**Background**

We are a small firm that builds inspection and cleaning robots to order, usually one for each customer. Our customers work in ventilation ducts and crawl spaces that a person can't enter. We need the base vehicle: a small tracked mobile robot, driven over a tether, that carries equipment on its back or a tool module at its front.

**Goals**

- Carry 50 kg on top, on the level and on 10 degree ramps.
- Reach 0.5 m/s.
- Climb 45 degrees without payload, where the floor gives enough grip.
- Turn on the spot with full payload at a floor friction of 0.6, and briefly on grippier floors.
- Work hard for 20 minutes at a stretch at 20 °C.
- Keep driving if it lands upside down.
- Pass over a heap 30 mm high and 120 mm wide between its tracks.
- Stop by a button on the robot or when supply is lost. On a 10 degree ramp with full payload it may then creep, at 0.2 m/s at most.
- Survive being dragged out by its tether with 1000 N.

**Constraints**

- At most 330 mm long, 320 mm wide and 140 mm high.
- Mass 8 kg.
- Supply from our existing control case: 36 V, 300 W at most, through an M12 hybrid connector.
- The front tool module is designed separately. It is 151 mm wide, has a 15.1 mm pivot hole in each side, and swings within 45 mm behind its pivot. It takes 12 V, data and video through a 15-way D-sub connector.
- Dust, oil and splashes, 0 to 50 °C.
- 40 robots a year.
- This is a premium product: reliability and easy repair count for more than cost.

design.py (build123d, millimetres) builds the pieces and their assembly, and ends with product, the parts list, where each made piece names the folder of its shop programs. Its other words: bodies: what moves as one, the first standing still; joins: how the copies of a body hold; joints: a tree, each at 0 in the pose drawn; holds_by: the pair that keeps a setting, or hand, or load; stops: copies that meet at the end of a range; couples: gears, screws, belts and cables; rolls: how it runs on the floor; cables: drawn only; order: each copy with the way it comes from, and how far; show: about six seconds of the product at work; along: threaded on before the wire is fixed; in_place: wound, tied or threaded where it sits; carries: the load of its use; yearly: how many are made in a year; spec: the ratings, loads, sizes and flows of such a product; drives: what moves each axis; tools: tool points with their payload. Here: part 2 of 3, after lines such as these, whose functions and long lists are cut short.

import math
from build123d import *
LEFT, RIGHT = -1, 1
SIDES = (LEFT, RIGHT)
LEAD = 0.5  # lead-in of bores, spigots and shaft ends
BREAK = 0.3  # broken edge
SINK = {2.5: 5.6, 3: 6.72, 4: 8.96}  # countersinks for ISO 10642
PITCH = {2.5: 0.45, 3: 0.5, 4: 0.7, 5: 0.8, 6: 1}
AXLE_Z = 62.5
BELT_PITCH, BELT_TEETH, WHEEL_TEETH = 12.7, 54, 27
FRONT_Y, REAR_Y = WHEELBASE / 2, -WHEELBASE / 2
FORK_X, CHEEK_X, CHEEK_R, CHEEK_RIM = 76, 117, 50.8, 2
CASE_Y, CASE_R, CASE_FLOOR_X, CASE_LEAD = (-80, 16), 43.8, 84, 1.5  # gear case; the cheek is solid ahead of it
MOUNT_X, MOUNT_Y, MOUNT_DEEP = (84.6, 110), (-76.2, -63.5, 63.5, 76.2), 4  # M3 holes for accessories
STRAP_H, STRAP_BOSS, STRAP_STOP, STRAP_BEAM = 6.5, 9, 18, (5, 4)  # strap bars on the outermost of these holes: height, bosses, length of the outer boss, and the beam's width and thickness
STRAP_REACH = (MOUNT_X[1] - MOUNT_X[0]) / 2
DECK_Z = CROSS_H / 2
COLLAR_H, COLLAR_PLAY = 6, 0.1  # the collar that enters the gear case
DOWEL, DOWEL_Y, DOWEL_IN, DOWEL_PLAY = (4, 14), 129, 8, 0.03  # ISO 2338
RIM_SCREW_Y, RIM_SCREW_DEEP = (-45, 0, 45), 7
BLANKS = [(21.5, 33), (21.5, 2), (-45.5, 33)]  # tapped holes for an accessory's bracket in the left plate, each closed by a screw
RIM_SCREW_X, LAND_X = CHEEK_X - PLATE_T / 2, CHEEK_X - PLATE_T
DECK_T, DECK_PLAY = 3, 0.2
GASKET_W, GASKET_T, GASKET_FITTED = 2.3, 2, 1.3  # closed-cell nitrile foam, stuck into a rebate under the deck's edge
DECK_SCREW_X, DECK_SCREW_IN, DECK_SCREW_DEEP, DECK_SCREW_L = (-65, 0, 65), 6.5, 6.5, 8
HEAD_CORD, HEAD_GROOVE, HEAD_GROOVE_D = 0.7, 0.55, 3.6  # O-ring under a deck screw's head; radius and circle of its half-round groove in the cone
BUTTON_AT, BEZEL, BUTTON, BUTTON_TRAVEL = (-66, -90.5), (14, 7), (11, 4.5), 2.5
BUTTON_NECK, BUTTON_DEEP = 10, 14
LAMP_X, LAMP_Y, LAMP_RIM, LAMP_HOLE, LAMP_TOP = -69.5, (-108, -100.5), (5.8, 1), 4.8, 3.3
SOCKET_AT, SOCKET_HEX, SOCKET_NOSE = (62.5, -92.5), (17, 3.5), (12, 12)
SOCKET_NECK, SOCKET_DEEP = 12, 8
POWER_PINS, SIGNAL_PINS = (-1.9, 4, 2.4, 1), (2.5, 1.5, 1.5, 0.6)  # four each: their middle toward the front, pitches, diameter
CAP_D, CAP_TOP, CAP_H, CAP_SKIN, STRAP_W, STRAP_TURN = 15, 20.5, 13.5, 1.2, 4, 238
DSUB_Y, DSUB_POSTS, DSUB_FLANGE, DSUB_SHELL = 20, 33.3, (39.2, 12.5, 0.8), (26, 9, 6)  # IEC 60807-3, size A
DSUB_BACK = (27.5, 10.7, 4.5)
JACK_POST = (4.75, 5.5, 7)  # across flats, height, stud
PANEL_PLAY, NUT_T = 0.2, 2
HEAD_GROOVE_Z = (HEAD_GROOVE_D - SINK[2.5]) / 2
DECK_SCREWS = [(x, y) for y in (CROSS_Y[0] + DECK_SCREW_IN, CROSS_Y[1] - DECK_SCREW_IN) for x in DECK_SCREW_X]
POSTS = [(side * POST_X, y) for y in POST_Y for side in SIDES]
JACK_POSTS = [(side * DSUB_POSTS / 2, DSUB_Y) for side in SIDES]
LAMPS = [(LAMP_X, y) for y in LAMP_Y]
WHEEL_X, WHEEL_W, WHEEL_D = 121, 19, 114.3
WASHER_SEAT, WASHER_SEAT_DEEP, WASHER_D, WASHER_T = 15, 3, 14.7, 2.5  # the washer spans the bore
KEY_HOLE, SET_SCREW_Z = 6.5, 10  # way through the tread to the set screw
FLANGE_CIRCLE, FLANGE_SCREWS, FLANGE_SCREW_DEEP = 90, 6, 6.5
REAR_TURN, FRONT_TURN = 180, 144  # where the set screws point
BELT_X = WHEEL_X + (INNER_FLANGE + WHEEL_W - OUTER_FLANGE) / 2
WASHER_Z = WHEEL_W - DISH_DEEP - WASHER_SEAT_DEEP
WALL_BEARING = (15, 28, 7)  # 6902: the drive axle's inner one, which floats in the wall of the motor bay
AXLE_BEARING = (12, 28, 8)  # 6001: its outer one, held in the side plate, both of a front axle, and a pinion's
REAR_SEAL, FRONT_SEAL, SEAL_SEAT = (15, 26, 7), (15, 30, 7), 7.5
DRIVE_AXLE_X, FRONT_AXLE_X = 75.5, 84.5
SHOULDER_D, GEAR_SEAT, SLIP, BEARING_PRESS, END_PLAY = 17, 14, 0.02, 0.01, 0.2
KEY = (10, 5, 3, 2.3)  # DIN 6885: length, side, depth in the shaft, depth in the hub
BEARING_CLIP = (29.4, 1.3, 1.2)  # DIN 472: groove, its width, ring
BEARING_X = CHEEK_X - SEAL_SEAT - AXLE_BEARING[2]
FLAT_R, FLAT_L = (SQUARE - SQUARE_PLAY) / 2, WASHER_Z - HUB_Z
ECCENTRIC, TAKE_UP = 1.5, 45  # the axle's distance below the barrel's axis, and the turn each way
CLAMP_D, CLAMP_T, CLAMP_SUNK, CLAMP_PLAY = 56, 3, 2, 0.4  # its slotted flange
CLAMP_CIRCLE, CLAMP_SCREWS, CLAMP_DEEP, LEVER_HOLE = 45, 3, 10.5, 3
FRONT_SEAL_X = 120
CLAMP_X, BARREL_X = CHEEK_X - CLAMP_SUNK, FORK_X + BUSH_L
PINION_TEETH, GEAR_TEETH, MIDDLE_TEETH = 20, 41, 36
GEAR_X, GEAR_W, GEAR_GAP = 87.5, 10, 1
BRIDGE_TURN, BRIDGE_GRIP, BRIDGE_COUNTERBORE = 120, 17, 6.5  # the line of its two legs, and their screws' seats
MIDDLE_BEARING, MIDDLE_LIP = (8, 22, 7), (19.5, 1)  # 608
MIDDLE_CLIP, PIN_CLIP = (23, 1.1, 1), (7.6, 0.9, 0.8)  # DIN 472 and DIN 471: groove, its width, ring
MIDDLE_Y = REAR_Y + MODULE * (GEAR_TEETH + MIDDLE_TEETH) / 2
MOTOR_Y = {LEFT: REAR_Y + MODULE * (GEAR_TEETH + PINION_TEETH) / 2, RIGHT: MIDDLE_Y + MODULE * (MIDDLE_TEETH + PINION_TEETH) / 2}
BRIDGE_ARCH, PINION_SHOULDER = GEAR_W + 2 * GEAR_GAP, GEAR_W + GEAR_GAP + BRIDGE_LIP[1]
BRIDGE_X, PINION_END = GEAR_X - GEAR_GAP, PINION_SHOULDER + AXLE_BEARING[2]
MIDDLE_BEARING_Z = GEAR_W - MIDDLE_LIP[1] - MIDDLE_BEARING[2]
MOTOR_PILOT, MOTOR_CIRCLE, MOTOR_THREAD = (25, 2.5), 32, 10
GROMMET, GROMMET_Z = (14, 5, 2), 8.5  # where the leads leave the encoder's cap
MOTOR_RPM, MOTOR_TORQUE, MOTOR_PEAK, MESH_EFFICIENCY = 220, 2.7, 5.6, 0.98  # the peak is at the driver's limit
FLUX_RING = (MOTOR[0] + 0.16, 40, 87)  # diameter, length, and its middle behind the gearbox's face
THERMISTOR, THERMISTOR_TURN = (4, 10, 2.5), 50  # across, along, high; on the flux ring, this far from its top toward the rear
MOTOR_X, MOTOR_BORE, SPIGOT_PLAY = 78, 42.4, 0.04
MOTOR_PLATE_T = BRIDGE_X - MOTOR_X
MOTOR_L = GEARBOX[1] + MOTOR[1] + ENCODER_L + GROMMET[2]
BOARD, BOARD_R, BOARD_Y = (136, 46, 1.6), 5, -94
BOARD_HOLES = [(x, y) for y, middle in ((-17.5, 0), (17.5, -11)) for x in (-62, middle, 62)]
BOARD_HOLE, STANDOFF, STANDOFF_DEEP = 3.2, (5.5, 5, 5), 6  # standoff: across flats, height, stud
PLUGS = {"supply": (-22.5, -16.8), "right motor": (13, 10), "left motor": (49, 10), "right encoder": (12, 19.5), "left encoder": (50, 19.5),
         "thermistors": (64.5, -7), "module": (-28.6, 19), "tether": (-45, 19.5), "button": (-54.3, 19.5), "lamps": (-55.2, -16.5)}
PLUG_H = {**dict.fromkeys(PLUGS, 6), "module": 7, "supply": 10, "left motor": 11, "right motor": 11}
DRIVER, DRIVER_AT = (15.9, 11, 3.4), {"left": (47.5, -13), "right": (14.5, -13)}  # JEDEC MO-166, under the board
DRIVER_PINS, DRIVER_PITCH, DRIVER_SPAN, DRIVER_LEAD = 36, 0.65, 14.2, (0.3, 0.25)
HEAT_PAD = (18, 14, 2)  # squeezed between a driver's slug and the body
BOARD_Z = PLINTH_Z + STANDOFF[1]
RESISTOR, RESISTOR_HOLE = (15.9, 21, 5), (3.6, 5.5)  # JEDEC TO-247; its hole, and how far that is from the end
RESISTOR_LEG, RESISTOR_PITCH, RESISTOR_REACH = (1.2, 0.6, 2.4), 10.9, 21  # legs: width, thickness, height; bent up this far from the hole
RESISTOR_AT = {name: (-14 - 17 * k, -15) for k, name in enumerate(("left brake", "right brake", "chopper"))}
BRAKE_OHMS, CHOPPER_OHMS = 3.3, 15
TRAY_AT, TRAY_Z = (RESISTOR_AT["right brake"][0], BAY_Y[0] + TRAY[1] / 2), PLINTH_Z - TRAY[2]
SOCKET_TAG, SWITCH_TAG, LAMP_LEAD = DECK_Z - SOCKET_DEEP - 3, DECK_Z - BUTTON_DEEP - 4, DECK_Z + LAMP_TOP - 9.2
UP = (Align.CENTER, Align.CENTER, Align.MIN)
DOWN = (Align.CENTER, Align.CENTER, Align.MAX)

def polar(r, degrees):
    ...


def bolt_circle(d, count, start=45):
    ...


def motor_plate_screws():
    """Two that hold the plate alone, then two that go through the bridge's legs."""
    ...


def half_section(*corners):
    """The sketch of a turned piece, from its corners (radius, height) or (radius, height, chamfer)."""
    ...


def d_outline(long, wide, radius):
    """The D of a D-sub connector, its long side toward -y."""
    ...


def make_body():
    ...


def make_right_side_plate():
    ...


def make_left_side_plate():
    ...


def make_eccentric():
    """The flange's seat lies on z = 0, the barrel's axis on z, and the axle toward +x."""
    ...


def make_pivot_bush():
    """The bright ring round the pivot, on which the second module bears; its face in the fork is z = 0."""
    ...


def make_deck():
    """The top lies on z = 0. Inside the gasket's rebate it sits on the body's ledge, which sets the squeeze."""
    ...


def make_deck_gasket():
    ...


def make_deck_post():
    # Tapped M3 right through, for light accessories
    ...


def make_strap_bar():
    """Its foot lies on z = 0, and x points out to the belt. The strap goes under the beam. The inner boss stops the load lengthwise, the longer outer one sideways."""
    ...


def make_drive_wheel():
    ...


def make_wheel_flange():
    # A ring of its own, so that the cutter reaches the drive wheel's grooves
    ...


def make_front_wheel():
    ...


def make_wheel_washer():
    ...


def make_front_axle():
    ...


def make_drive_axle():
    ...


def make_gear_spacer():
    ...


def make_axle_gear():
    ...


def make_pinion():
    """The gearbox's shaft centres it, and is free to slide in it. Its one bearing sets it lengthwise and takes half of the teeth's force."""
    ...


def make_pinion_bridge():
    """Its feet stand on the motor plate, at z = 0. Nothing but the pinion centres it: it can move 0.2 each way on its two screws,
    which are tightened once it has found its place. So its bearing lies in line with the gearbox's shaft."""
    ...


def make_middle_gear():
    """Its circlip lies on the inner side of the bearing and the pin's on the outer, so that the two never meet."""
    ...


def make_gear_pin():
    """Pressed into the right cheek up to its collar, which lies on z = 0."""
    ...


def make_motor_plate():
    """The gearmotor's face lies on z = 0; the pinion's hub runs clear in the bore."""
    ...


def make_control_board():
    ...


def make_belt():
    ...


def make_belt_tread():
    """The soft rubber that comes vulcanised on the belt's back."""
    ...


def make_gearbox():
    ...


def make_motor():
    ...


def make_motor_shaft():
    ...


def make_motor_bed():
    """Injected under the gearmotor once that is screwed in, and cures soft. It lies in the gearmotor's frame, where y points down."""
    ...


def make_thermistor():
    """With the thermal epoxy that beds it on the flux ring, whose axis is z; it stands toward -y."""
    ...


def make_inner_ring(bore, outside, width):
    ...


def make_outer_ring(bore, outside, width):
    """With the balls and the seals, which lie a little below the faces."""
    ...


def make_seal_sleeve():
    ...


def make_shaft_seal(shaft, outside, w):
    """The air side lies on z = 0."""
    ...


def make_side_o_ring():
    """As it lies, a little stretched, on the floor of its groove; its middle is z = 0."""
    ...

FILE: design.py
def make_bore_circlip(clip, lug, band, gap, eye=2):
    outer, across = clip[0] / 2, gap / 2 + eye
    reach = outer - lug + eye
    turn = math.asin(across / reach)
    with BuildPart() as ring:
        with BuildSketch() as flat:
            Circle(outer + band)
            with Locations((0, -0.2 * band)):
                Circle(outer - 0.8 * band, mode=Mode.SUBTRACT)
            with Locations(Rot(0, 0, math.degrees(turn)) * Pos(-gap / 4, -outer)):
                Rectangle(2 * eye + gap / 2, 2 * lug)
            mirror(about=Plane.YZ)
            Circle(outer, mode=Mode.INTERSECT)
            Rectangle(gap, 2 * outer, align=(Align.CENTER, Align.MAX), mode=Mode.SUBTRACT)
            fillet(flat.vertices(), 0.2 * band)
            with Locations(*[(side * across, -reach * math.cos(turn)) for side in SIDES]):
                Circle(eye / 2, mode=Mode.SUBTRACT)
        extrude(amount=clip[2])
    return ring.part


def make_pin_circlip(lug=3.2, band=1.5, gap=1.8, wide=2.4, eye=1.2):
    inner, across = PIN_CLIP[0] / 2, (gap + wide) / 2
    with BuildPart() as ring:
        with BuildSketch() as flat:
            with Locations((0, 0.2 * band)):
                Circle(inner + 0.8 * band)
            with Locations(*[(side * across, -0.6 * inner) for side in SIDES]):
                Rectangle(wide, inner + lug, align=(Align.CENTER, Align.MAX))
            Circle(inner + lug, mode=Mode.INTERSECT)
            Circle(inner, mode=Mode.SUBTRACT)
            Rectangle(gap, inner + 2 * lug, align=(Align.CENTER, Align.MAX), mode=Mode.SUBTRACT)
            fillet(flat.vertices(), 0.15 * band)
            with Locations(*[(side * across, -math.sqrt((inner + lug - eye) ** 2 - across**2)) for side in SIDES]):
                Circle(eye / 2, mode=Mode.SUBTRACT)
        extrude(amount=PIN_CLIP[2])
    return ring.part


def make_key():
    with BuildPart() as key:
        with BuildSketch():
            SlotOverall(KEY[0], KEY[1])
        extrude(amount=KEY[1])
        chamfer(key.edges().group_by(Axis.Z)[0] + key.edges().group_by(Axis.Z)[-1], BREAK)
    return key.part


def make_dowel():
    with BuildPart() as dowel:
        Cylinder(DOWEL[0] / 2, DOWEL[1], align=UP)
        chamfer(dowel.edges().filter_by(GeomType.CIRCLE), DOWEL[0] / 10)
    return dowel.part


def make_switch():
    with BuildPart() as switch:
        with BuildSketch():
            RectangleRounded(BEZEL[0], BEZEL[0], 1)
        extrude(amount=BEZEL[1])
        chamfer(switch.edges().group_by(Axis.Z)[-1], 0.4)
        with BuildSketch(Plane.XY.offset(BEZEL[1])):
            RectangleRounded(BUTTON[0] + 0.3, BUTTON[0] + 0.3, 1.1)
        extrude(amount=-2 * BUTTON_TRAVEL, mode=Mode.SUBTRACT)
        Cylinder(BUTTON_NECK / 2, BUTTON_DEEP, align=DOWN)
        with Locations((0, -2.5, -BUTTON_DEEP), (0, 2.5, -BUTTON_DEEP)):
            Box(2.2, 0.5, 4, align=DOWN)  # solder tags
    return switch.part


def make_button():
    with BuildPart() as button:
        with BuildSketch(Plane.XY.offset(BEZEL[1] - BUTTON_TRAVEL)):
            RectangleRounded(BUTTON[0], BUTTON[0], 1)
        extrude(amount=BUTTON_TRAVEL + BUTTON[1])
        fillet(button.edges().group_by(Axis.Z)[-1], 0.6)
    return button.part


def make_lamp_holder():
    """Its slit skirt snaps behind the deck; the lamp, pushed in from below, locks it."""
    collar, neck, barb, skirt = LAMP_TOP - 4.2, LAMP_HOLE / 2 - 0.1, LAMP_HOLE / 2 + BREAK, DECK_T + 2
    with BuildPart() as holder:
        revolve(half_section((1.9, -skirt), (neck, -skirt), (barb, -DECK_T - BREAK), (barb, -DECK_T), (neck, -DECK_T), (neck, 0), (LAMP_RIM[0] / 2, 0),
                             (LAMP_RIM[0] / 2, LAMP_RIM[1], 0.4), (1.5, LAMP_RIM[1]), (1.5, collar), (1.9, collar)), Axis.Z)
        with Locations((0, 0, -BREAK)):
            Box(LAMP_RIM[0], 0.8, skirt, align=DOWN, mode=Mode.SUBTRACT)
    return holder.part


def make_lamp():
    """A 3 mm LED, its flange on z = 0."""
    with BuildPart() as lamp:
        Cylinder(1.5, 5.2, align=UP)
        fillet(lamp.edges().group_by(Axis.Z)[-1], 1.4)
        Cylinder(1.9, 1, align=UP)
        with GridLocations(2.54, 0, 2, 1):
            Box(0.5, 0.5, 4, align=DOWN)
    return lamp.part


def make_power_socket():
    """IEC 61076-2-113: the tether's plug screws onto its nose. It seals on the ring of its cap; the deck is z = 0."""
    with BuildPart() as socket:
        with BuildSketch(Plane.XY.offset(CAP_SKIN)):
            RegularPolygon(SOCKET_HEX[0] / 2, 6, major_radius=False, rotation=STRAP_TURN + 30)
        extrude(amount=SOCKET_HEX[1])
        Cylinder(SOCKET_NOSE[0] / 2, SOCKET_NOSE[1], align=UP)
        Cylinder(SOCKET_NECK / 2, SOCKET_DEEP, align=DOWN)
        with Locations((0, 0, SOCKET_NOSE[1])):
            Hole(10.3 / 2, 10)
            for y, *pitches, d in (POWER_PINS, SIGNAL_PINS):
                with Locations((0, y, -2)):
                    with GridLocations(*pitches, 2, 2):
                        Cylinder(d / 2, DECK_Z + SOCKET_NOSE[1] - 2 - SOCKET_TAG, align=DOWN)  # pins with solder cups
    return socket.part


def make_socket_cap():
    """Ring, strap and cap are one rubber moulding."""
    skirt, bow = CAP_H / 2, CAP_TOP / 2
    with BuildPart() as cap:
        Cylinder(bow, CAP_SKIN, align=UP)
        Hole(SOCKET_NECK / 2)
        revolve(half_section((SOCKET_NOSE[0] / 2, skirt), (CAP_D / 2, skirt, 0.5), (CAP_D / 2, CAP_H - CAP_SKIN), (bow, CAP_H - CAP_SKIN), (bow, CAP_H, 0.4),
                             (0, CAP_H), (0, SOCKET_NOSE[1]), (SOCKET_NOSE[0] / 2, SOCKET_NOSE[1])), Axis.Z)
        with BuildSketch(Plane.XZ.rotated((0, 0, STRAP_TURN))):
            with Locations((bow - 1, skirt)):
                SlotCenterToCenter(4, CAP_H)
                SlotCenterToCenter(4, CAP_H - 2 * CAP_SKIN, mode=Mode.SUBTRACT)
                Rectangle(CAP_H, CAP_H, align=(Align.MAX, Align.CENTER), mode=Mode.SUBTRACT)
        extrude(amount=STRAP_W / 2, both=True)
    return cap.part


def make_data_plug():
    """A 15-way D-sub plug whose flange lies on the deck."""
    shell, hollow, back = d_outline(*DSUB_SHELL[:2], 2.6), d_outline(DSUB_SHELL[0] - 0.8, DSUB_SHELL[1] - 0.8, 2.2), d_outline(*DSUB_BACK[:2], 3)
    top = DSUB_FLANGE[2] + DSUB_SHELL[2]
    with BuildPart() as plug:
        with BuildSketch():
            RectangleRounded(*DSUB_FLANGE[:2], 1)
            with GridLocations(DSUB_POSTS, 0, 2, 1):
                Circle(3.1 / 2, mode=Mode.SUBTRACT)
        extrude(amount=DSUB_FLANGE[2])
        extrude(shell, top)
        extrude(Pos(0, 0, DSUB_FLANGE[2]) * hollow, top, mode=Mode.SUBTRACT)
        extrude(back, -DSUB_BACK[2])
        for y, count in ((-1.42, 8), (1.42, 7)):
            with Locations((0, y, top - 0.6)):
                with GridLocations(2.74, 0, count, 1):
                    Cylinder(0.5, top + DSUB_BACK[2] + 2.5, align=DOWN)  # pins, with their solder cups
        with Locations((0, -DSUB_SHELL[1] / 2, top - 1.6), (0, DSUB_SHELL[1] / 2, top - 1.6)):
            with GridLocations(4.2, 0, 5, 1):
                Box(0.8, 0.4, 2, mode=Mode.SUBTRACT)  # earthing dimples
    return plug.part


def make_motor_driver():
    """Its feet stand on z = 0, and its heat slug is the top face."""
    with BuildPart() as driver:
        Box(*DRIVER, align=UP)
        with GridLocations(DRIVER_PITCH, 0, DRIVER_PINS // 2, 1):
            Box(DRIVER_LEAD[0], DRIVER_SPAN, DRIVER_LEAD[1], align=UP)
    return driver.part


def make_power_resistor():
    """It lies on its insulated back at z = 0 with its hole on the axis; the legs are bent up, and end in the board."""
    (wide, long, high), (leg, thick, level), tip = RESISTOR, RESISTOR_LEG, BOARD_Z + BOARD[2] + 1 - TRAY_Z
    with BuildPart() as resistor:
        with Locations((0, long / 2 - RESISTOR_HOLE[1])):
            Box(wide, long, high, align=UP)
        chamfer(resistor.edges().group_by(Axis.Z)[-1], LEAD)
        Hole(RESISTOR_HOLE[0] / 2)
        with BuildSketch(*[Plane.YZ.offset(side * RESISTOR_PITCH / 2) for side in SIDES]):
            with BuildLine():
                FilletPolyline((long / 2, level), (RESISTOR_REACH, level), (RESISTOR_REACH, tip), radius=2 * thick)
            trace(line_width=thick)
        extrude(amount=leg / 2, both=True)
    return resistor.part


def make_heat_pad():
    with BuildPart() as pad:
        Box(*HEAT_PAD, align=UP)
    return pad.part


def make_standoff(flats, height, stud):
    with BuildPart() as standoff:
        with BuildSketch():
            RegularPolygon(flats / 2, 6, major_radius=False, rotation=30)
        extrude(amount=height)
        Cylinder(3 / 2, stud, align=DOWN)
        with Locations((0, 0, height)):
            Hole(3 / 2, height - 1)
    return standoff.part


def make_panel_nut(d, pitch, flats):
    r, lead = d / 2, 0.2 * pitch
    with BuildPart() as nut:
        revolve(half_section((r, 0, lead), (0.58 * flats, 0), (0.58 * flats, NUT_T - 0.052 * flats), (0.49 * flats, NUT_T), (r, NUT_T, lead)), Axis.Z)
        with BuildSketch():
            RegularPolygon(flats / 2, 6, major_radius=False)
        extrude(amount=NUT_T, mode=Mode.INTERSECT)
    return nut.part


def make_nut(d=3, flats=5.5, height=2.4):
    """ISO 4032."""
    with BuildPart() as nut:
        revolve(half_section((d / 2, 0), (0.58 * flats, 0, 0.4), (0.58 * flats, height, 0.4), (d / 2, height)), Axis.Z)
        with BuildSketch():
            RegularPolygon(flats / 2, 6, major_radius=False, rotation=30)
        extrude(amount=height, mode=Mode.INTERSECT)
    return nut.part


def make_screw(d, length, head):
    """ISO 4762 "cap", ISO 7380 "button", ISO 10642 "sunk" or ISO 4026 "set", pointing to -z."""
    r, point = d / 2, d / 10
    top, key, deep = {"cap": (d, {3: 2.5, 6: 5}.get(d), 0.55 * d), "button": (0.55 * d, 2.5, 0.33 * d),
                      "sunk": (0, {2.5: 1.5, 3: 2, 4: 2.5}.get(d), 0.44 * d), "set": (0, r, 0.39 * d)}[head]
    if head == "cap":
        corners = [(r, 0), ({3: 5.5, 6: 10}[d] / 2, 0), ({3: 5.5, 6: 10}[d] / 2, d, point)]
    elif head == "button":
        corners = [(r, 0), (0.95 * d, 0), (0.95 * d, 0.08 * d), (0.86 * d, 0.22 * d), (0.39 * d, top)]
    elif head == "sunk":
        corners = [(r, r - SINK[d] / 2), (SINK[d] / 2, 0)]
    else:
        corners = [(r, 0)]
    with BuildPart() as screw:
        revolve(half_section((0, -length), (r, -length, point), *corners, (0, top)), Axis.Z)
        with BuildSketch(Plane.XY.offset(top)):
            RegularPolygon(key / 2, 6, major_radius=False)
        extrude(amount=-deep, mode=Mode.SUBTRACT)
    return screw.part


def make_deck_screw():
    """A sealing screw with the head of ISO 10642, since it stands inside the gasket. Outside the groove its cone seats in the countersink, which sets the squeeze."""
    blank = make_screw(2.5, DECK_SCREW_L, "sunk")
    with BuildPart() as screw:
        add(blank)
        with Locations((0, 0, HEAD_GROOVE_Z)):
            Torus(HEAD_GROOVE_D / 2, HEAD_GROOVE, mode=Mode.SUBTRACT)
    return screw.part


def make_deck_screw_o_ring():
    """As it comes, a little stretched, on the floor of the groove; it presses on the deck's countersink. The head's top is z = 0."""
    inward, up = polar(HEAD_GROOVE - HEAD_CORD / 2, 45)
    with BuildPart() as ring:
        with Locations((0, 0, HEAD_GROOVE_Z + up)):
            Torus(HEAD_GROOVE_D / 2 - inward, HEAD_CORD / 2)
    return ring.part


# Places


def across(side, x, y, turn=0):
    """On an axis across the robot: z points out of that side, x is turned up from forward."""
    return Plane((side * x, y, AXLE_Z), x_dir=(0, *polar(1, turn)), z_dir=(side, 0, 0)).location


def on_plate(side):
    return Plane((side * CHEEK_X, 0, AXLE_Z), x_dir=(0, side, 0), z_dir=(side, 0, 0)).location


def on_deck(at=(0, 0), z=0):
    return Pos(*at, AXLE_Z + DECK_Z + z)


def on_axles(x, axles):
    return [across(side, x, y, turn) for side, y, turn in axles]


def on_barrels(x):
    """On the axes of the eccentrics, with x pointing down to the axle."""
    return [Pos(0, 0, ECCENTRIC) * across(side, x, FRONT_Y, -90) for side in SIDES]


REAR_AXLES = [(side, REAR_Y, REAR_TURN) for side in SIDES]
FRONT_AXLES = [(side, FRONT_Y, FRONT_TURN) for side in SIDES]
AXLES = REAR_AXLES + FRONT_AXLES
MOTORS = [(LEFT, MOTOR_Y[LEFT], 0), (RIGHT, MOTOR_Y[RIGHT], 180)]  # leads uppermost
PINIONS = [(LEFT, MOTOR_Y[LEFT], 0), (RIGHT, MOTOR_Y[RIGHT], 180 / PINION_TEETH)]
THERMISTORS = [across(side, MOTOR_X - FLUX_RING[2], y, turn) * Rot(0, 0, side * THERMISTOR_TURN) for side, y, turn in MOTORS]
FLIP, RADIAL = Rot(180, 0, 0), Rot(0, 90, 0)
STRAP_BARS = [Pos(side * sum(MOUNT_X) / 2, y, AXLE_Z + CHEEK_R) * Rot(0, 0, 90 * (1 - side)) for side in SIDES for y in (MOUNT_Y[0], MOUNT_Y[-1])]

if __name__ == "__main__":
    drive_wheel, front_wheel, flange, washer = make_drive_wheel(), make_front_wheel(), make_wheel_flange(), make_wheel_washer()
    drive_axle, front_axle, axle_gear, spacer, key = make_drive_axle(), make_front_axle(), make_axle_gear(), make_gear_spacer(), make_key()
    eccentric, bush, dowel = make_eccentric(), make_pivot_bush(), make_dowel()
    belt, tread, sleeve, o_ring = make_belt(), make_belt_tread(), make_seal_sleeve(), make_side_o_ring()
    rear_seal, front_seal = make_shaft_seal(*REAR_SEAL), make_shaft_seal(*FRONT_SEAL)
    gearbox, motor, shaft, motor_plate, pinion = make_gearbox(), make_motor(), make_motor_shaft(), make_motor_plate(), make_pinion()
    wall_race, wall_cone = make_outer_ring(*WALL_BEARING), make_inner_ring(*WALL_BEARING)
    axle_race, axle_cone = make_outer_ring(*AXLE_BEARING), make_inner_ring(*AXLE_BEARING)
    bridge, bed, thermistor, resistor = make_pinion_bridge(), make_motor_bed(), make_thermistor(), make_power_resistor()
    circlip, post, holder, lamp = make_bore_circlip(BEARING_CLIP, 4.8, 2.9, 5.4), make_deck_post(), make_lamp_holder(), make_lamp()
    standoff, jack_post, jack_nut = make_standoff(*STANDOFF), make_standoff(*JACK_POST), make_nut()
    wheel_screw, wheel_set, clamp_screw = make_screw(6, 12, "cap"), make_screw(6, 6, "set"), make_screw(4, 20, "button")
    deck_screw, head_ring, blank_screw, sunk_screw = make_deck_screw(), make_deck_screw_o_ring(), make_screw(2.5, 5, "sunk"), make_screw(3, 8, "sunk")
    motor_screw, plate_screw, board_screw = make_screw(4, 16, "sunk"), make_screw(3, 8, "cap"), make_screw(3, 5, "cap")
    bridge_screw, resistor_screw = make_screw(3, 25, "cap"), make_screw(3, 10, "cap")
    strap_bar, short_strap_screw, long_strap_screw = make_strap_bar(), make_screw(3, 10, "sunk"), make_screw(3, 12, "sunk")
    axle_bearings = on_axles(BEARING_X, AXLES) + on_axles(FRONT_AXLE_X, FRONT_AXLES)
    pinion_bearings = on_axles(GEAR_X + PINION_SHOULDER, PINIONS)
    middle = across(RIGHT, GEAR_X, MIDDLE_Y)
    middle_bearing = middle * Pos(0, 0, MIDDLE_BEARING_Z)
    board = Pos(0, BOARD_Y, AXLE_Z + BOARD_Z)
    resistors = {name: Pos(x, BOARD_Y + y, AXLE_Z + TRAY_Z) for name, (x, y) in RESISTOR_AT.items()}
    assembly = Compound(children=[
        Pos(0, 0, AXLE_Z) * make_body(),  # Body-1
        on_plate(LEFT) * make_left_side_plate(),  # Left side plate-1
        on_plate(RIGHT) * make_right_side_plate(),  # Right side plate-1
        *[across(side, LAND_X - COLLAR_H / 2, 0) * o_ring for side in SIDES],  # Side O-ring
        *[across(side, LAND_X - DOWEL_IN, y) * dowel for side in SIDES for y in (-DOWEL_Y, DOWEL_Y)],  # Dowel
        *[Pos(side * RIM_SCREW_X, y, AXLE_Z) * turn * Pos(0, 0, CHEEK_R) * sunk_screw for side in SIDES for turn in (Rot(), FLIP) for y in RIM_SCREW_Y],  # Rim screw
        *[on_plate(LEFT) * Pos(-y, z) * blank_screw for y, z in BLANKS],  # Blanking screw
        *[place * bush for place in on_barrels(FORK_X)],  # Pivot bush
        *[place * eccentric for place in on_barrels(CLAMP_X)],  # Eccentric
        *[place * Pos(*at) * clamp_screw for place in on_barrels(CLAMP_X + CLAMP_T) for at in bolt_circle(CLAMP_CIRCLE, CLAMP_SCREWS, 0)],  # Clamp screw
        *[place * drive_axle for place in on_axles(DRIVE_AXLE_X, REAR_AXLES)],  # Drive axle
        *[place * front_axle for place in on_axles(FRONT_AXLE_X, FRONT_AXLES)],  # Front axle
        *[place * wall_race for place in on_axles(FORK_X, REAR_AXLES)],  # Wall bearing outer ring
        *[place * wall_cone for place in on_axles(FORK_X, REAR_AXLES)],  # Wall bearing inner ring
        *[place * axle_race for place in axle_bearings],  # Axle bearing outer ring
        *[place * axle_cone for place in axle_bearings],  # Axle bearing inner ring
        *[place * circlip for place in on_axles(BEARING_X - BEARING_CLIP[2], REAR_AXLES) + on_axles(BEARING_X + AXLE_BEARING[2], FRONT_AXLES)],  # Bearing circlip
        *[place * FLIP * rear_seal for place in on_axles(CHEEK_X, REAR_AXLES)],  # Shaft seal
        *[place * FLIP * front_seal for place in on_axles(FRONT_SEAL_X, FRONT_AXLES)],  # Front seal
        *[place * sleeve for place in on_axles(BEARING_X + AXLE_BEARING[2], AXLES)],  # Seal sleeve
        *[place * drive_wheel for place in on_axles(WHEEL_X, REAR_AXLES)],  # Drive wheel
        *[place * flange for place in on_axles(WHEEL_X, REAR_AXLES)],  # Wheel flange
        *[place * Pos(*at) * FLIP * sunk_screw for place in on_axles(WHEEL_X, REAR_AXLES) for at in bolt_circle(FLANGE_CIRCLE, FLANGE_SCREWS, 30)],  # Flange screw
        *[place * front_wheel for place in on_axles(WHEEL_X, FRONT_AXLES)],  # Front wheel

        *[place * washer for place in on_axles(WHEEL_X + WASHER_Z, AXLES)],  # Wheel washer
        *[place * wheel_screw for place in on_axles(WHEEL_X + WASHER_Z + WASHER_T, AXLES)],  # Wheel screw
        *[place * RADIAL * Pos(0, 0, FLAT_R + 6) * wheel_set for place in on_axles(WHEEL_X + SET_SCREW_Z, AXLES)],  # Wheel set screw
        *[across(RIGHT, side * BELT_X, 0) * belt for side in SIDES],  # Belt
        *[across(RIGHT, side * BELT_X, 0) * tread for side in SIDES],  # Belt tread
        *[place * axle_gear for place in on_axles(GEAR_X, REAR_AXLES)],  # Axle gear
        *[place * RADIAL * Pos(0, 0, GEAR_SEAT / 2 - KEY[2]) * key for place in on_axles(GEAR_X + GEAR_W / 2, REAR_AXLES)],  # Key
        *[place * spacer for place in on_axles(GEAR_X + GEAR_W, REAR_AXLES)],  # Gear spacer
        *[place * gearbox for place in on_axles(MOTOR_X, MOTORS)],  # Gearbox
        *[place * motor for place in on_axles(MOTOR_X, MOTORS)],  # Motor with encoder
        *[place * shaft for place in on_axles(MOTOR_X, PINIONS)],  # Motor shaft
        *[place * motor_plate for place in on_axles(MOTOR_X, MOTORS)],  # Motor plate
        *[place * Pos(*at) * motor_screw for place in on_axles(MOTOR_X + MOTOR_PLATE_T, MOTORS) for at in bolt_circle(MOTOR_CIRCLE, 4)],  # Motor screw
        *[place * Pos(*at) * plate_screw for place in on_axles(BRIDGE_X, MOTORS) for at in motor_plate_screws()[:2]],  # Motor plate screw
        *[place * bed for place in on_axles(MOTOR_X, MOTORS)],  # Motor bed
        *[place * thermistor for place in THERMISTORS],  # Thermistor
        *[place * pinion for place in on_axles(GEAR_X, PINIONS)],  # Pinion
        *[place * axle_race for place in pinion_bearings],  # Pinion bearing outer ring
        *[place * axle_cone for place in pinion_bearings],  # Pinion bearing inner ring
        *[place * circlip for place in on_axles(GEAR_X + PINION_END, MOTORS)],  # Bridge circlip
        *[place * Rot(0, 0, BRIDGE_TURN) * bridge for place in on_axles(BRIDGE_X, MOTORS)],  # Pinion bridge
        *[place * Pos(*at) * bridge_screw for place in on_axles(BRIDGE_X + BRIDGE_GRIP, MOTORS) for at in motor_plate_screws()[2:]],  # Bridge screw
        across(RIGHT, CASE_FLOOR_X, MIDDLE_Y) * make_gear_pin(),  # Gear pin-1
        middle * make_middle_gear(),  # Middle gear-1
        middle_bearing * make_outer_ring(*MIDDLE_BEARING),  # Gear bearing outer ring-1
        middle_bearing * make_inner_ring(*MIDDLE_BEARING),  # Gear bearing inner ring-1
        middle_bearing * Pos(0, 0, -MIDDLE_CLIP[2]) * make_bore_circlip(MIDDLE_CLIP, 4.2, 2.5, 5),  # Gear circlip-1
        middle_bearing * Pos(0, 0, MIDDLE_BEARING[2]) * make_pin_circlip(),  # Pin circlip-1
        *[board * Pos(*at, -STANDOFF[1]) * standoff for at in BOARD_HOLES],  # Standoff
        board * make_control_board(),  # Control board-1
        *[board * Pos(*at) * FLIP * make_motor_driver() for at in DRIVER_AT.values()],  # Motor driver
        *[board * Pos(*at, -(STANDOFF[1] + DRIVER[2] + HEAT_PAD[2]) / 2) * make_heat_pad() for at in DRIVER_AT.values()],  # Heat pad
        *[board * Pos(*at, BOARD[2]) * board_screw for at in BOARD_HOLES],  # Board screw
        resistors["left brake"] * resistor,  # Left brake resistor-1
        resistors["right brake"] * resistor,  # Right brake resistor-1
        resistors["chopper"] * resistor,  # Chopper resistor-1
        *[place * Pos(0, 0, RESISTOR[2]) * resistor_screw for place in resistors.values()],  # Resistor screw
        on_deck(z=(GASKET_FITTED - GASKET_T) / 2 - DECK_T) * make_deck_gasket(),  # Deck gasket-1
        on_deck() * make_deck(),  # Deck-1
        *[on_deck(at) * deck_screw for at in DECK_SCREWS],  # Deck screw
        *[on_deck(at) * head_ring for at in DECK_SCREWS],  # Deck screw O-ring
        *[on_deck(at) * post for at in POSTS],  # Deck post
        *[on_deck(at, -DECK_T) * FLIP * plate_screw for at in POSTS],  # Post screw
        on_deck(BUTTON_AT) * make_switch(),  # Switch-1
        on_deck(BUTTON_AT) * make_button(),  # Button-1
        on_deck(BUTTON_AT, -DECK_T) * FLIP * Rot(0, 0, 30) * make_panel_nut(BUTTON_NECK, 0.75, 12),  # Switch nut-1
        *[on_deck(at) * holder for at in LAMPS],  # Lamp holder
        on_deck(LAMPS[0], LAMP_TOP - 5.2) * lamp,  # Red lamp-1
        on_deck(LAMPS[1], LAMP_TOP - 5.2) * lamp,  # Green lamp-1
        on_deck(SOCKET_AT) * make_power_socket(),  # Power socket-1
        on_deck(SOCKET_AT) * make_socket_cap(),  # Socket cap-1
        on_deck(SOCKET_AT, -DECK_T) * FLIP * make_panel_nut(SOCKET_NECK, 1, 14),  # Socket nut-1
        on_deck((0, DSUB_Y)) * make_data_plug(),  # Data plug-1
        *[on_deck(at, DSUB_FLANGE[2]) * jack_post for at in JACK_POSTS],  # Jack post
        *[on_deck(at, -DECK_T) * FLIP * jack_nut for at in JACK_POSTS],  # Jack nut
        *[place * strap_bar for place in STRAP_BARS],  # Strap bar
        *[place * Pos(-STRAP_REACH, 0, STRAP_H) * short_strap_screw for place in STRAP_BARS],  # Short strap screw
        *[place * Pos(STRAP_REACH, 0, STRAP_H) * long_strap_screw for place in STRAP_BARS],  # Long strap screw
    ])


# The product


def copies(name, *numbers):
    return [f"{name}-{n}" for n in numbers]


def several(name, count, batch=0):
    return copies(name, *range(batch * count + 1, (batch + 1) * count + 1))


def made(folder, material, finish, **more):
    return {"folder": folder, "material": material, "finish": finish, **more}


def bought(name, material, finish, grams, **more):
    return {"bought": name, "material": material, "finish": finish, "grams": grams, **more}


def thread(male, d, start, end, pitch=None):
    return {"male": male, "d": d, "pitch": pitch or PITCH[d], "from": list(start), "to": list(end)}


def standoff_threads(flats, height, stud):
    return [thread(True, 3, (0, 0, 0), (0, 0, -stud)), thread(False, 3, (0, 0, height), (0, 0, 1))]


def put(names, way, travel, **more):
    return {"put": [names] if isinstance(names, str) else names, "from": way, "travel": travel, **more}


def bearing(name, n):
    return [f"{name} bearing outer ring-{n}", f"{name} bearing inner ring-{n}"]


def turning_with_axle(n):
    return [f"{name}-{n}" for name in ("Axle bearing inner ring", "Seal sleeve", "Wheel washer", "Wheel screw", "Wheel set screw")]


def hinge(name, body, x, y, z=0, on="frame", **more):
    return {"name": name, "type": "hinge", "on": on, "moves": body, "at": [x, y, AXLE_Z + z], "axis": [-1, 0, 0], **more}


def cable(d, colour, *corners):
    """Straight from corner to corner, with bends of three diameters; heights count from the axles."""
    way = FilletPolyline(*[(x, y, AXLE_Z + z) for x, y, z in corners], radius=3 * d + 0.1).wire()
    steps = math.ceil(way.length / (2 * d))
    return {"d": d, "finish": f"{colour} rubber", "through": [["frame", [round(v, 2) for v in way @ (k / steps)], [round(v, 3) for v in way % (k / steps)]] for k in range(steps + 1)]}


def down_to(name, z, right=0, ahead=0):
    """The last two corners of a lead that comes down from z into a plug of the board, so far from the plug's middle."""
    x, y = PLUGS[name]
    return [(x + right, BOARD_Y + y + ahead, height) for height in (z, BOARD_Z + BOARD[2] + PLUG_H[name])]


def at_height(z, *corners):
    return [(x, y, z) for x, y in corners]


def out_of_motor(side, y, x):
    """The first two corners of a lead that leaves a motor's tail y ahead of its axis, and turns at x."""
    return [(-side * reach, MOTOR_Y[side] + y, GROMMET_Z) for reach in (MOTOR_L - MOTOR_X, x)]


def out_of_thermistor(side, x):
    """The first two corners of a thermistor's lead, which follows its motor to the right as far as x."""
    z, behind = polar((FLUX_RING[0] + THERMISTOR[2]) / 2, THERMISTOR_TURN)
    return [(at, MOTOR_Y[side] - behind, z) for at in (side * (MOTOR_X - FLUX_RING[2]) + THERMISTOR[1] / 2, x)]


def out_of_socket(x, y, z):
    return [(SOCKET_AT[0] + x, SOCKET_AT[1] + y, height) for height in (SOCKET_TAG, z)]


def side_steps(side):
    """Gearmotor, drive axle, gears, side plate, eccentric, wheels and belt of one side."""
    n, name = (1, "left") if side == LEFT else (2, "right")
    out, inward, plate = [side, 0, 0], [-side, 0, 0], f"{name.capitalize()} side plate-1"
    radial = lambda turn: [0, *polar(1, turn)]
    steps = [
        put(copies("Dowel", 2 * n - 1, 2 * n), out, 25), put(f"Pivot bush-{n}", out, 45),
        {"group": f"{name} gearmotor", "steps": [
            {"put": [f"Gearbox-{n}", f"Motor with encoder-{n}", f"Motor shaft-{n}"]},
            put(f"Motor plate-{n}", out, 30), put(several("Motor screw", 4, n - 1), out, 25)]},
        {"group": f"{name} drive axle", "steps": [{"put": [f"Drive axle-{n}"]}, put(bearing("Wall", n), inward, 15), put(f"Key-{n}", radial(REAR_TURN), 10)]},
        put(f"@{name} drive axle", out, 50),
        put(f"@{name} gearmotor", out, 195), put(several("Motor plate screw", 2, n - 1), out, 45),
        put(f"Axle gear-{n}", out, 55), put(f"Gear spacer-{n}", out, 45)]
    if side == RIGHT:
        steps += [
            {"group": "middle gear", "steps": [{"put": ["Middle gear-1"]}, put(bearing("Gear", 1), inward, 15), put("Gear circlip-1", inward, 10)]},
            put("@middle gear", out, 35), put("Pin circlip-1", out, 30)]
    blanks = [put(several("Blanking screw", len(BLANKS)), out, 15)] if side == LEFT else []
    return steps + [
        {"group": f"{name} pinion", "steps": [
            {"put": [f"Pinion bridge-{n}"]}, put(bearing("Pinion", n), out, 15), put(f"Bridge circlip-{n}", out, 10), put(f"Pinion-{n}", inward, 25)]},
        # The motor runs slowly while the bridge's screws are drawn up, and they are then tightened to 1.3 N m
        put(f"@{name} pinion", out, 35), put(several("Bridge screw", 2, n - 1), out, 40),
        {"group": f"{name} side plate", "steps": [
            {"put": [plate]}, put(bearing("Axle", n), inward, 15), put(f"Bearing circlip-{n}", inward, 10), put(f"Shaft seal-{n}", out, 10),
            put(f"Side O-ring-{n}", inward, 10), *blanks]},
        put(f"@{name} side plate", out, 45),
        put(several("Rim screw", 3, 2 * n - 2), [0, 0, 1], 15), put(several("Rim screw", 3, 2 * n - 1), [0, 0, -1], 12),
        {"group": f"{name} front axle", "steps": [{"put": [f"Front axle-{n}"]}, put(bearing("Axle", n + 4), inward, 15), put(bearing("Axle", n + 2), out, 40)]},
        {"group": f"{name} eccentric", "steps": [
            {"put": [f"Eccentric-{n}"]}, put(f"@{name} front axle", out, 40), put(f"Bearing circlip-{n + 2}", out, 30), put(f"Front seal-{n}", out, 30)]},
        put(f"@{name} eccentric", out, 50), put(several("Clamp screw", CLAMP_SCREWS, n - 1), out, 25),  # turned to the rear, and the screws left slack
        put(copies("Seal sleeve", n, n + 2), out, 30),
        {"group": f"{name} drive wheel", "steps": [{"put": [f"Drive wheel-{n}"]}, put(f"Wheel set screw-{n}", radial(REAR_TURN), 55)]},
        {"group": f"{name} track", "steps": [
            {"put": [f"Front wheel-{n}"]}, put(f"Wheel set screw-{n + 2}", radial(FRONT_TURN), 55),
            {"put": [f"Belt-{n}", f"Belt tread-{n}"], "in_place": "wound"},  # the endless belt is hung over the loose wheel
            put(f"@{name} drive wheel", out, 25), put(f"Wheel flange-{n}", inward, 10), put(several("Flange screw", FLANGE_SCREWS, n - 1), inward, 15)]},
        put(f"@{name} track", out, 25), put(copies("Wheel washer", n, n + 2), out, 10),
        # Wheel screws 5 N m; the set screws only take up the play. The eccentric is then turned forward until each run of the
        # belt pulls 110 N, and its screws are tightened to 2 N m through the front wheel's eyes
        put(copies("Wheel screw", n, n + 2), out, 20)]


ALUMINIUM, STEEL = "aluminium 6061-T6", "alloy steel 42CrMo4"
GEARMOTOR = "planetary gear motor 42 mm, 51:1, 36 V, 220 rpm, 2.7 N m, 3.7 A, encoder for 3.3 V, flying leads 0.75 mm2"
TRACK = "timing belt 270 H, 12.7 wide, endless, 685.8 long, 54 teeth, with a 6 mm rubber tread"
SWITCH = "square panel push button 14 mm, latching, M10, 36 V 2 A"
SOCKET = "sealed panel connector M12 hybrid, Y-coded, 4 power pins of 50 V 6 A and 4 screened signal pins, with cap"
SEALING_SCREW = "countersunk socket sealing screw M2.5x8, stainless A2, with NBR O-ring 2.5 x 0.7 under the head"
POWER_RESISTOR = "thick-film power resistor TO-247, insulated, 100 W, {} ohm"
RESISTORS = ["Left brake resistor-1", "Right brake resistor-1", "Chopper resistor-1"]
TURN_RUN = WHEEL_TEETH * BELT_PITCH
RATIO = GEAR_TEETH / PINION_TEETH
ABOVE, BELOW = [0, 0, 1], [0, 0, -1]
TRACKS, POLES = ((1, "left", LEFT), (2, "right", RIGHT)), (("red", -1), ("black", 1))
# A turn on the spot with the full payload asks 5.1 N m of a track at a floor friction of 0.6, 6.8 at 0.8 and 8.5 at 1
TRACK_DRIVE = {"rated": round(MOTOR_TORQUE * RATIO * MESH_EFFICIENCY**2, 1), "peak": round(MOTOR_PEAK * RATIO * MESH_EFFICIENCY**2, 1),
               "speed": round(MOTOR_RPM * 6 / RATIO), "brake": False}

product = {
    "name": "ANATROLLER ARE-100 tracked mobile robot",
    "yearly": 40,
    "pieces": {
        "Body": made("body", ALUMINIUM, "aluminium"),
        "Left side plate": made("left_side_plate", ALUMINIUM, "aluminium"),
        "Right side plate": made("right_side_plate", ALUMINIUM, "aluminium"),
        "Eccentric": made("eccentric", ALUMINIUM, "black anodised"),
        "Pivot bush": made("pivot_bush", "stainless steel 303", "stainless steel"),
        "Deck": made("deck", "aluminium 5052-H32", "#3c4160 paint"),
        "Deck gasket": made("deck_gasket", "foam", "black foam"),
        "Deck post": made("deck_post", "brass C360", "nickel"),
        "Drive wheel": made("drive_wheel", ALUMINIUM, "aluminium"),
        "Wheel flange": made("wheel_flange", ALUMINIUM, "aluminium"),
        "Front wheel": made("front_wheel", ALUMINIUM, "aluminium"),
        "Wheel washer": made("wheel_washer", "stainless steel 303", "stainless steel"),
        "Drive axle": made("drive_axle", STEEL, "blackened steel"),
        "Front axle": made("front_axle", STEEL, "blackened steel"),
        "Axle gear": made("axle_gear", STEEL, "steel"),
        "Middle gear": made("middle_gear", STEEL, "steel"),
        "Pinion": made("pinion", STEEL, "steel"),
        "Gear pin": made("gear_pin", STEEL, "steel"),
        "Gear spacer": made("gear_spacer", "brass C360", "brass"),
        "Motor plate": made("motor_plate", ALUMINIUM, "aluminium"),
        "Pinion bridge": made("pinion_bridge", ALUMINIUM, "aluminium"),
        "Strap bar": made("strap_bar", ALUMINIUM, "aluminium"),
        "Control board": made("control_board", "FR4", "green"),
        "Belt": bought(TRACK, "rubber", "black rubber", 41, flexible=True),
        "Belt tread": bought(TRACK, "rubber", "#8c2a2c rubber", 56, flexible=True),
        "Gearbox": bought(GEARMOTOR, "steel and zinc", "steel", 350, threads=[thread(False, 4, (*at, 0), (*at, -MOTOR_THREAD)) for at in bolt_circle(MOTOR_CIRCLE, 4)]),
        "Motor with encoder": bought(GEARMOTOR, "zinc steel", "grey zinc steel", 352),
        "Motor shaft": bought(GEARMOTOR, "steel C45", "steel", 11.8),
        "Wall bearing outer ring": {"bought": "BEARING 6902"},
        "Wall bearing inner ring": {"bought": "BEARING 6902"},
        "Axle bearing outer ring": {"bought": "BEARING 6001"},
        "Axle bearing inner ring": {"bought": "BEARING 6001"},
        "Pinion bearing outer ring": {"bought": "BEARING 6001"},
        "Pinion bearing inner ring": {"bought": "BEARING 6001"},
        "Gear bearing outer ring": {"bought": "BEARING 608"},  # ordered with clearance C3
        "Gear bearing inner ring": {"bought": "BEARING 608"},
        "Seal sleeve": bought("hardened and ground inner ring IR 12 x 15 x 12.5", "bearing steel 100Cr6", "steel", 6.1),
        "Shaft seal": bought("rotary shaft seal 15 x 26 x 7, type A, nbr", "rubber", "black rubber", 5.5),
        "Front seal": bought("rotary shaft seal 15 x 30 x 7, type A, nbr", "rubber", "black rubber", 8),
        "Side O-ring": bought("O-ring 142 x 1.5, NBR, 50 Shore A", "rubber NBR", "black rubber", 1),
        "Bearing circlip": bought("bore circlip DIN 472 28 x 1.2, groove 29.4 x 1.3", "spring steel", "blackened spring steel", 1.8, flexible=True),
        "Bridge circlip": bought("bore circlip DIN 472 28 x 1.2, groove 29.4 x 1.3", "spring steel", "blackened spring steel", 1.8, flexible=True),
        "Gear circlip": bought("bore circlip DIN 472 22 x 1, groove 23 x 1.1", "spring steel", "blackened spring steel", 1.1, flexible=True),
        "Pin circlip": bought("shaft circlip DIN 471 8 x 0.8, groove 7.6 x 0.9", "spring steel", "blackened spring steel", 0.24, flexible=True),
        "Key": bought("parallel key DIN6885 A 5 x 5 x 10, steel C45", "steel C45", "bright steel", 1.75),
        "Dowel": {"bought": "ISO2338 4x14", "finish": "stainless steel"},
        "Switch": bought(SWITCH, "PA6", "black plastic", 4, threads=[thread(True, BUTTON_NECK, (0, 0, 0), (0, 0, -BUTTON_DEEP), 0.75)]),
        "Button": bought(SWITCH, "ABS", "#e8261a plastic", 0.8),
        "Switch nut": bought("thin panel nut M10x0.75, hexagon 12, 2 thick, brass", "brass", "nickel", 0.88, threads=[thread(False, BUTTON_NECK, (0, 0, 0), (0, 0, NUT_T), 0.75)]),
        "Power socket": bought(SOCKET, "PA6-GF30", "black plastic", 7, threads=[thread(True, SOCKET_NECK, (0, 0, 0), (0, 0, -SOCKET_DEEP), 1)]),
        "Socket cap": bought(SOCKET, "rubber", "black rubber", 1.5),
        "Socket nut": bought("thin panel nut M12x1, hexagon 14, 2 thick, brass", "brass", "nickel", 1.1, threads=[thread(False, SOCKET_NECK, (0, 0, 0), (0, 0, NUT_T), 1)]),
        "Lamp holder": bought("panel clip for a 3 mm LED", "PA6", "black plastic", 0.05),
        "Red lamp": {"bought": "LED 3", "finish": "#c81e28 plastic"},
        "Green lamp": {"bought": "LED 3", "finish": "#6fb89a plastic"},
        "Data plug": bought("sealed D-sub plug, 15-way, solder cups", "steel", "nickel", 8),
        "Jack post": bought("D-sub jack post M3 x 5.5 + 7, 4.75 across flats", "brass", "nickel", 1, threads=standoff_threads(*JACK_POST)),
        "Jack nut": {"bought": "ISO4032 M3"},
        "Standoff": bought("male-female hexagon standoff M3 x 5 + 5, 5.5 across flats, brass", "brass", "brass", 1.1, threads=standoff_threads(*STANDOFF)),
        "Motor driver": bought("motor driver chip DRV8432, HSOP-36, slug up", "epoxy and copper", "black plastic", 2),
        "Heat pad": bought("thermal gap pad 18 x 14 x 2, soft silicone, 5 W/mK, self-adhesive", "silicone", "grey rubber", 1.5),
        "Left brake resistor": bought(POWER_RESISTOR.format(BRAKE_OHMS), "epoxy and ceramic", "black plastic", 4.5),
        "Right brake resistor": bought(POWER_RESISTOR.format(BRAKE_OHMS), "epoxy and ceramic", "black plastic", 4.5),
        "Chopper resistor": bought(POWER_RESISTOR.format(CHOPPER_OHMS), "epoxy and ceramic", "black plastic", 4.5),
        "Motor bed": bought("two-part silicone gap filler, 3.6 W/mK, 8 ml", "silicone", "#7fa3c4 rubber", 25),
        "Thermistor": bought("NTC surface thermistor 10k, with twin lead", "epoxy", "black plastic", 0.3),
        "Wheel screw": {"bought": "ISO4762 M6x12", "finish": "blackened steel"},
        "Wheel set screw": {"bought": "ISO4026 M6x6", "finish": "blackened steel"},
        "Clamp screw": {"bought": "ISO7380 M4x20", "finish": "stainless steel"},
        "Rim screw": {"bought": "ISO10642 M3x8", "finish": "stainless steel"},
        "Short strap screw": {"bought": "ISO10642 M3x10", "finish": "stainless steel"},
        "Long strap screw": {"bought": "ISO10642 M3x12", "finish": "stainless steel"},
        "Flange screw": {"bought": "ISO10642 M3x8", "finish": "stainless steel"},
        "Deck screw": bought(SEALING_SCREW, "stainless steel 304", "stainless steel", 0.36, threads=[thread(True, 2.5, (0, 0, (2.5 - SINK[2.5]) / 2), (0, 0, -DECK_SCREW_L))]),
        "Deck screw O-ring": bought(SEALING_SCREW, "rubber NBR", "black rubber", 0.005),
        "Blanking screw": {"bought": "ISO10642 M2.5x5", "finish": "stainless steel"},
        "Motor screw": {"bought": "ISO10642 M4x16"},
        "Motor plate screw": {"bought": "ISO4762 M3x8"},
        "Bridge screw": {"bought": "ISO4762 M3x25"},
        "Resistor screw": {"bought": "ISO4762 M3x10"},
        "Board screw": {"bought": "ISO4762 M3x5"},
        "Post screw": {"bought": "ISO4762 M3x8"},
    },
    "bodies": {
        "frame": ["Body-1"],
        **{f"{name} drive wheel": [f"{piece}-{n}" for piece in ("Drive axle", "Wall bearing inner ring", "Drive wheel", "Wheel flange", "Axle gear", "Key", "Gear spacer")]
           + several("Flange screw", FLANGE_SCREWS, n - 1) + turning_with_axle(n) for n, name, side in TRACKS},
        **{f"{name} eccentric": [f"Eccentric-{n}", f"Front seal-{n}", f"Bearing circlip-{n + 2}", *copies("Axle bearing outer ring", n + 2, n + 4)] for n, name, side in TRACKS},
        **{f"{name} front wheel": [f"Front axle-{n}", f"Axle bearing inner ring-{n + 4}", f"Front wheel-{n}"] + turning_with_axle(n + 2) for n, name, side in TRACKS},
        **{f"{name} pinion": [f"Motor shaft-{n}", f"Pinion-{n}", f"Pinion bearing inner ring-{n}"] for n, name, side in TRACKS},
        "middle gear": ["Middle gear-1", "Gear bearing outer ring-1", "Gear circlip-1"],
        "button": ["Button-1"],
    },
    # Every screw but the clamp screws goes in with medium threadlocker, which also seals its thread. The deck's fittings are bedded
    # in silicone and the resistors in thermal paste; gears, O-rings and barrels are greased. None of these films is listed
    "joins": [
        *[[ring, shaft, "press"] for n in (1, 2) for ring, shaft in (
            (f"Wall bearing inner ring-{n}", f"Drive axle-{n}"), (f"Axle bearing inner ring-{n + 4}", f"Front axle-{n}"), (f"Pinion bearing inner ring-{n}", f"Pinion-{n}"))],
        *[[f"Shaft seal-{n}", f"{name.capitalize()} side plate-1", "press"] for n, name, side in TRACKS],
        *[[f"Front seal-{n}", f"Eccentric-{n}", "press"] for n in (1, 2)],
        *[[copy, "Body-1", "press"] for copy in ("Gear pin-1", *several("Pivot bush", 2), *several("Dowel", 4))],
        ["Gear bearing outer ring-1", "Middle gear-1", "press"],
        ["Deck gasket-1", "Deck-1", "glue"],  # the foam comes with a self-adhesive back
        *[join for n in (1, 2) for join in ([f"Motor driver-{n}", "Control board-1", "solder"], [f"Heat pad-{n}", "Body-1", "glue"])],
        *[[copy, "Control board-1", "solder"] for copy in RESISTORS],
        *[join for n in (1, 2) for join in ([f"Motor bed-{n}", "Body-1", "glue"], [f"Thermistor-{n}", f"Motor with encoder-{n}", "glue"])],
        ["Lamp holder-1", "Deck-1", "snap"], ["Lamp holder-2", "Deck-1", "snap"],
        ["Red lamp-1", "Lamp holder-1", "press"], ["Green lamp-1", "Lamp holder-2", "press"],  # the clip's skirt springs onto the lamp
    ],
    "joints": [
        *[hinge(f"{name} track", f"{name} drive wheel", side * BELT_X, REAR_Y) for n, name, side in TRACKS],
        # an eccentric moves its axle 1.06 each way: the belt's tolerance takes 0.3 of that and its stretch 0.4
        *[hinge(f"{name} tension", f"{name} eccentric", side * CLAMP_X, FRONT_Y, ECCENTRIC, range=[-TAKE_UP, TAKE_UP],
                holds_by=[f"Clamp screw-{CLAMP_SCREWS * n}", f"Eccentric-{n}"]) for n, name, side in TRACKS],
        *[hinge(f"{name} front wheel", f"{name} front wheel", side * BELT_X, FRONT_Y, on=f"{name} eccentric") for n, name, side in TRACKS],
        *[hinge(f"{name} motor", f"{name} pinion", side * GEAR_X, MOTOR_Y[side]) for n, name, side in TRACKS],
        hinge("middle gear", "middle gear", GEAR_X, MIDDLE_Y),
        {"name": "button", "type": "slide", "on": "frame", "moves": "button", "at": [*BUTTON_AT, AXLE_Z + DECK_Z + BEZEL[1]], "axis": BELOW,
         "range": [0, BUTTON_TRAVEL], "holds_by": ["Button-1", "Switch-1"]},
    ],
    "stops": [
        {"joint": "button", "at": BUTTON_TRAVEL, "between": ["Button-1", "Switch-1"]},
        *[{"joint": f"{name} tension", "at": end, "between": [f"Eccentric-{n}", f"Clamp screw-{CLAMP_SCREWS * n}"]} for n, name, side in TRACKS for end in (-TAKE_UP, TAKE_UP)],
    ],
    "couples": [
        {"follows": "left motor", "drive": "left track", "ratio": -RATIO, "between": ["Pinion-1", "Axle gear-1"]},
        {"follows": "middle gear", "drive": "right track", "ratio": -GEAR_TEETH / MIDDLE_TEETH, "between": ["Middle gear-1", "Axle gear-2"]},
        {"follows": "right motor", "drive": "middle gear", "ratio": -MIDDLE_TEETH / PINION_TEETH, "between": ["Pinion-2", "Middle gear-1"]},
        {"follows": "left front wheel", "drive": "left track", "between": ["Front wheel-1", "Drive wheel-1"], "belt": "Belt-1"},
        {"follows": "right front wheel", "drive": "right track", "between": ["Front wheel-2", "Drive wheel-2"], "belt": "Belt-2"},
    ],
    "drives": [
        {"joint": "left track", "by": ["Gearbox-1", "Motor shaft-1"], **TRACK_DRIVE},
        {"joint": "right track", "by": ["Gearbox-2", "Motor shaft-2"], **TRACK_DRIVE},
    ],
    "rolls": {"along": [0, 1, 0], "wheels": []},
    # the payload stands on the tops of both cheeks, between the strap bars; its two straps, 15 wide, come in the box
    "tools": [{"on": "Body-1", "at": [0, 0, AXLE_Z + CHEEK_R], "payload_kg": 50}],
    "carries": [{"on": ["Body-1"], "newtons": 490}],
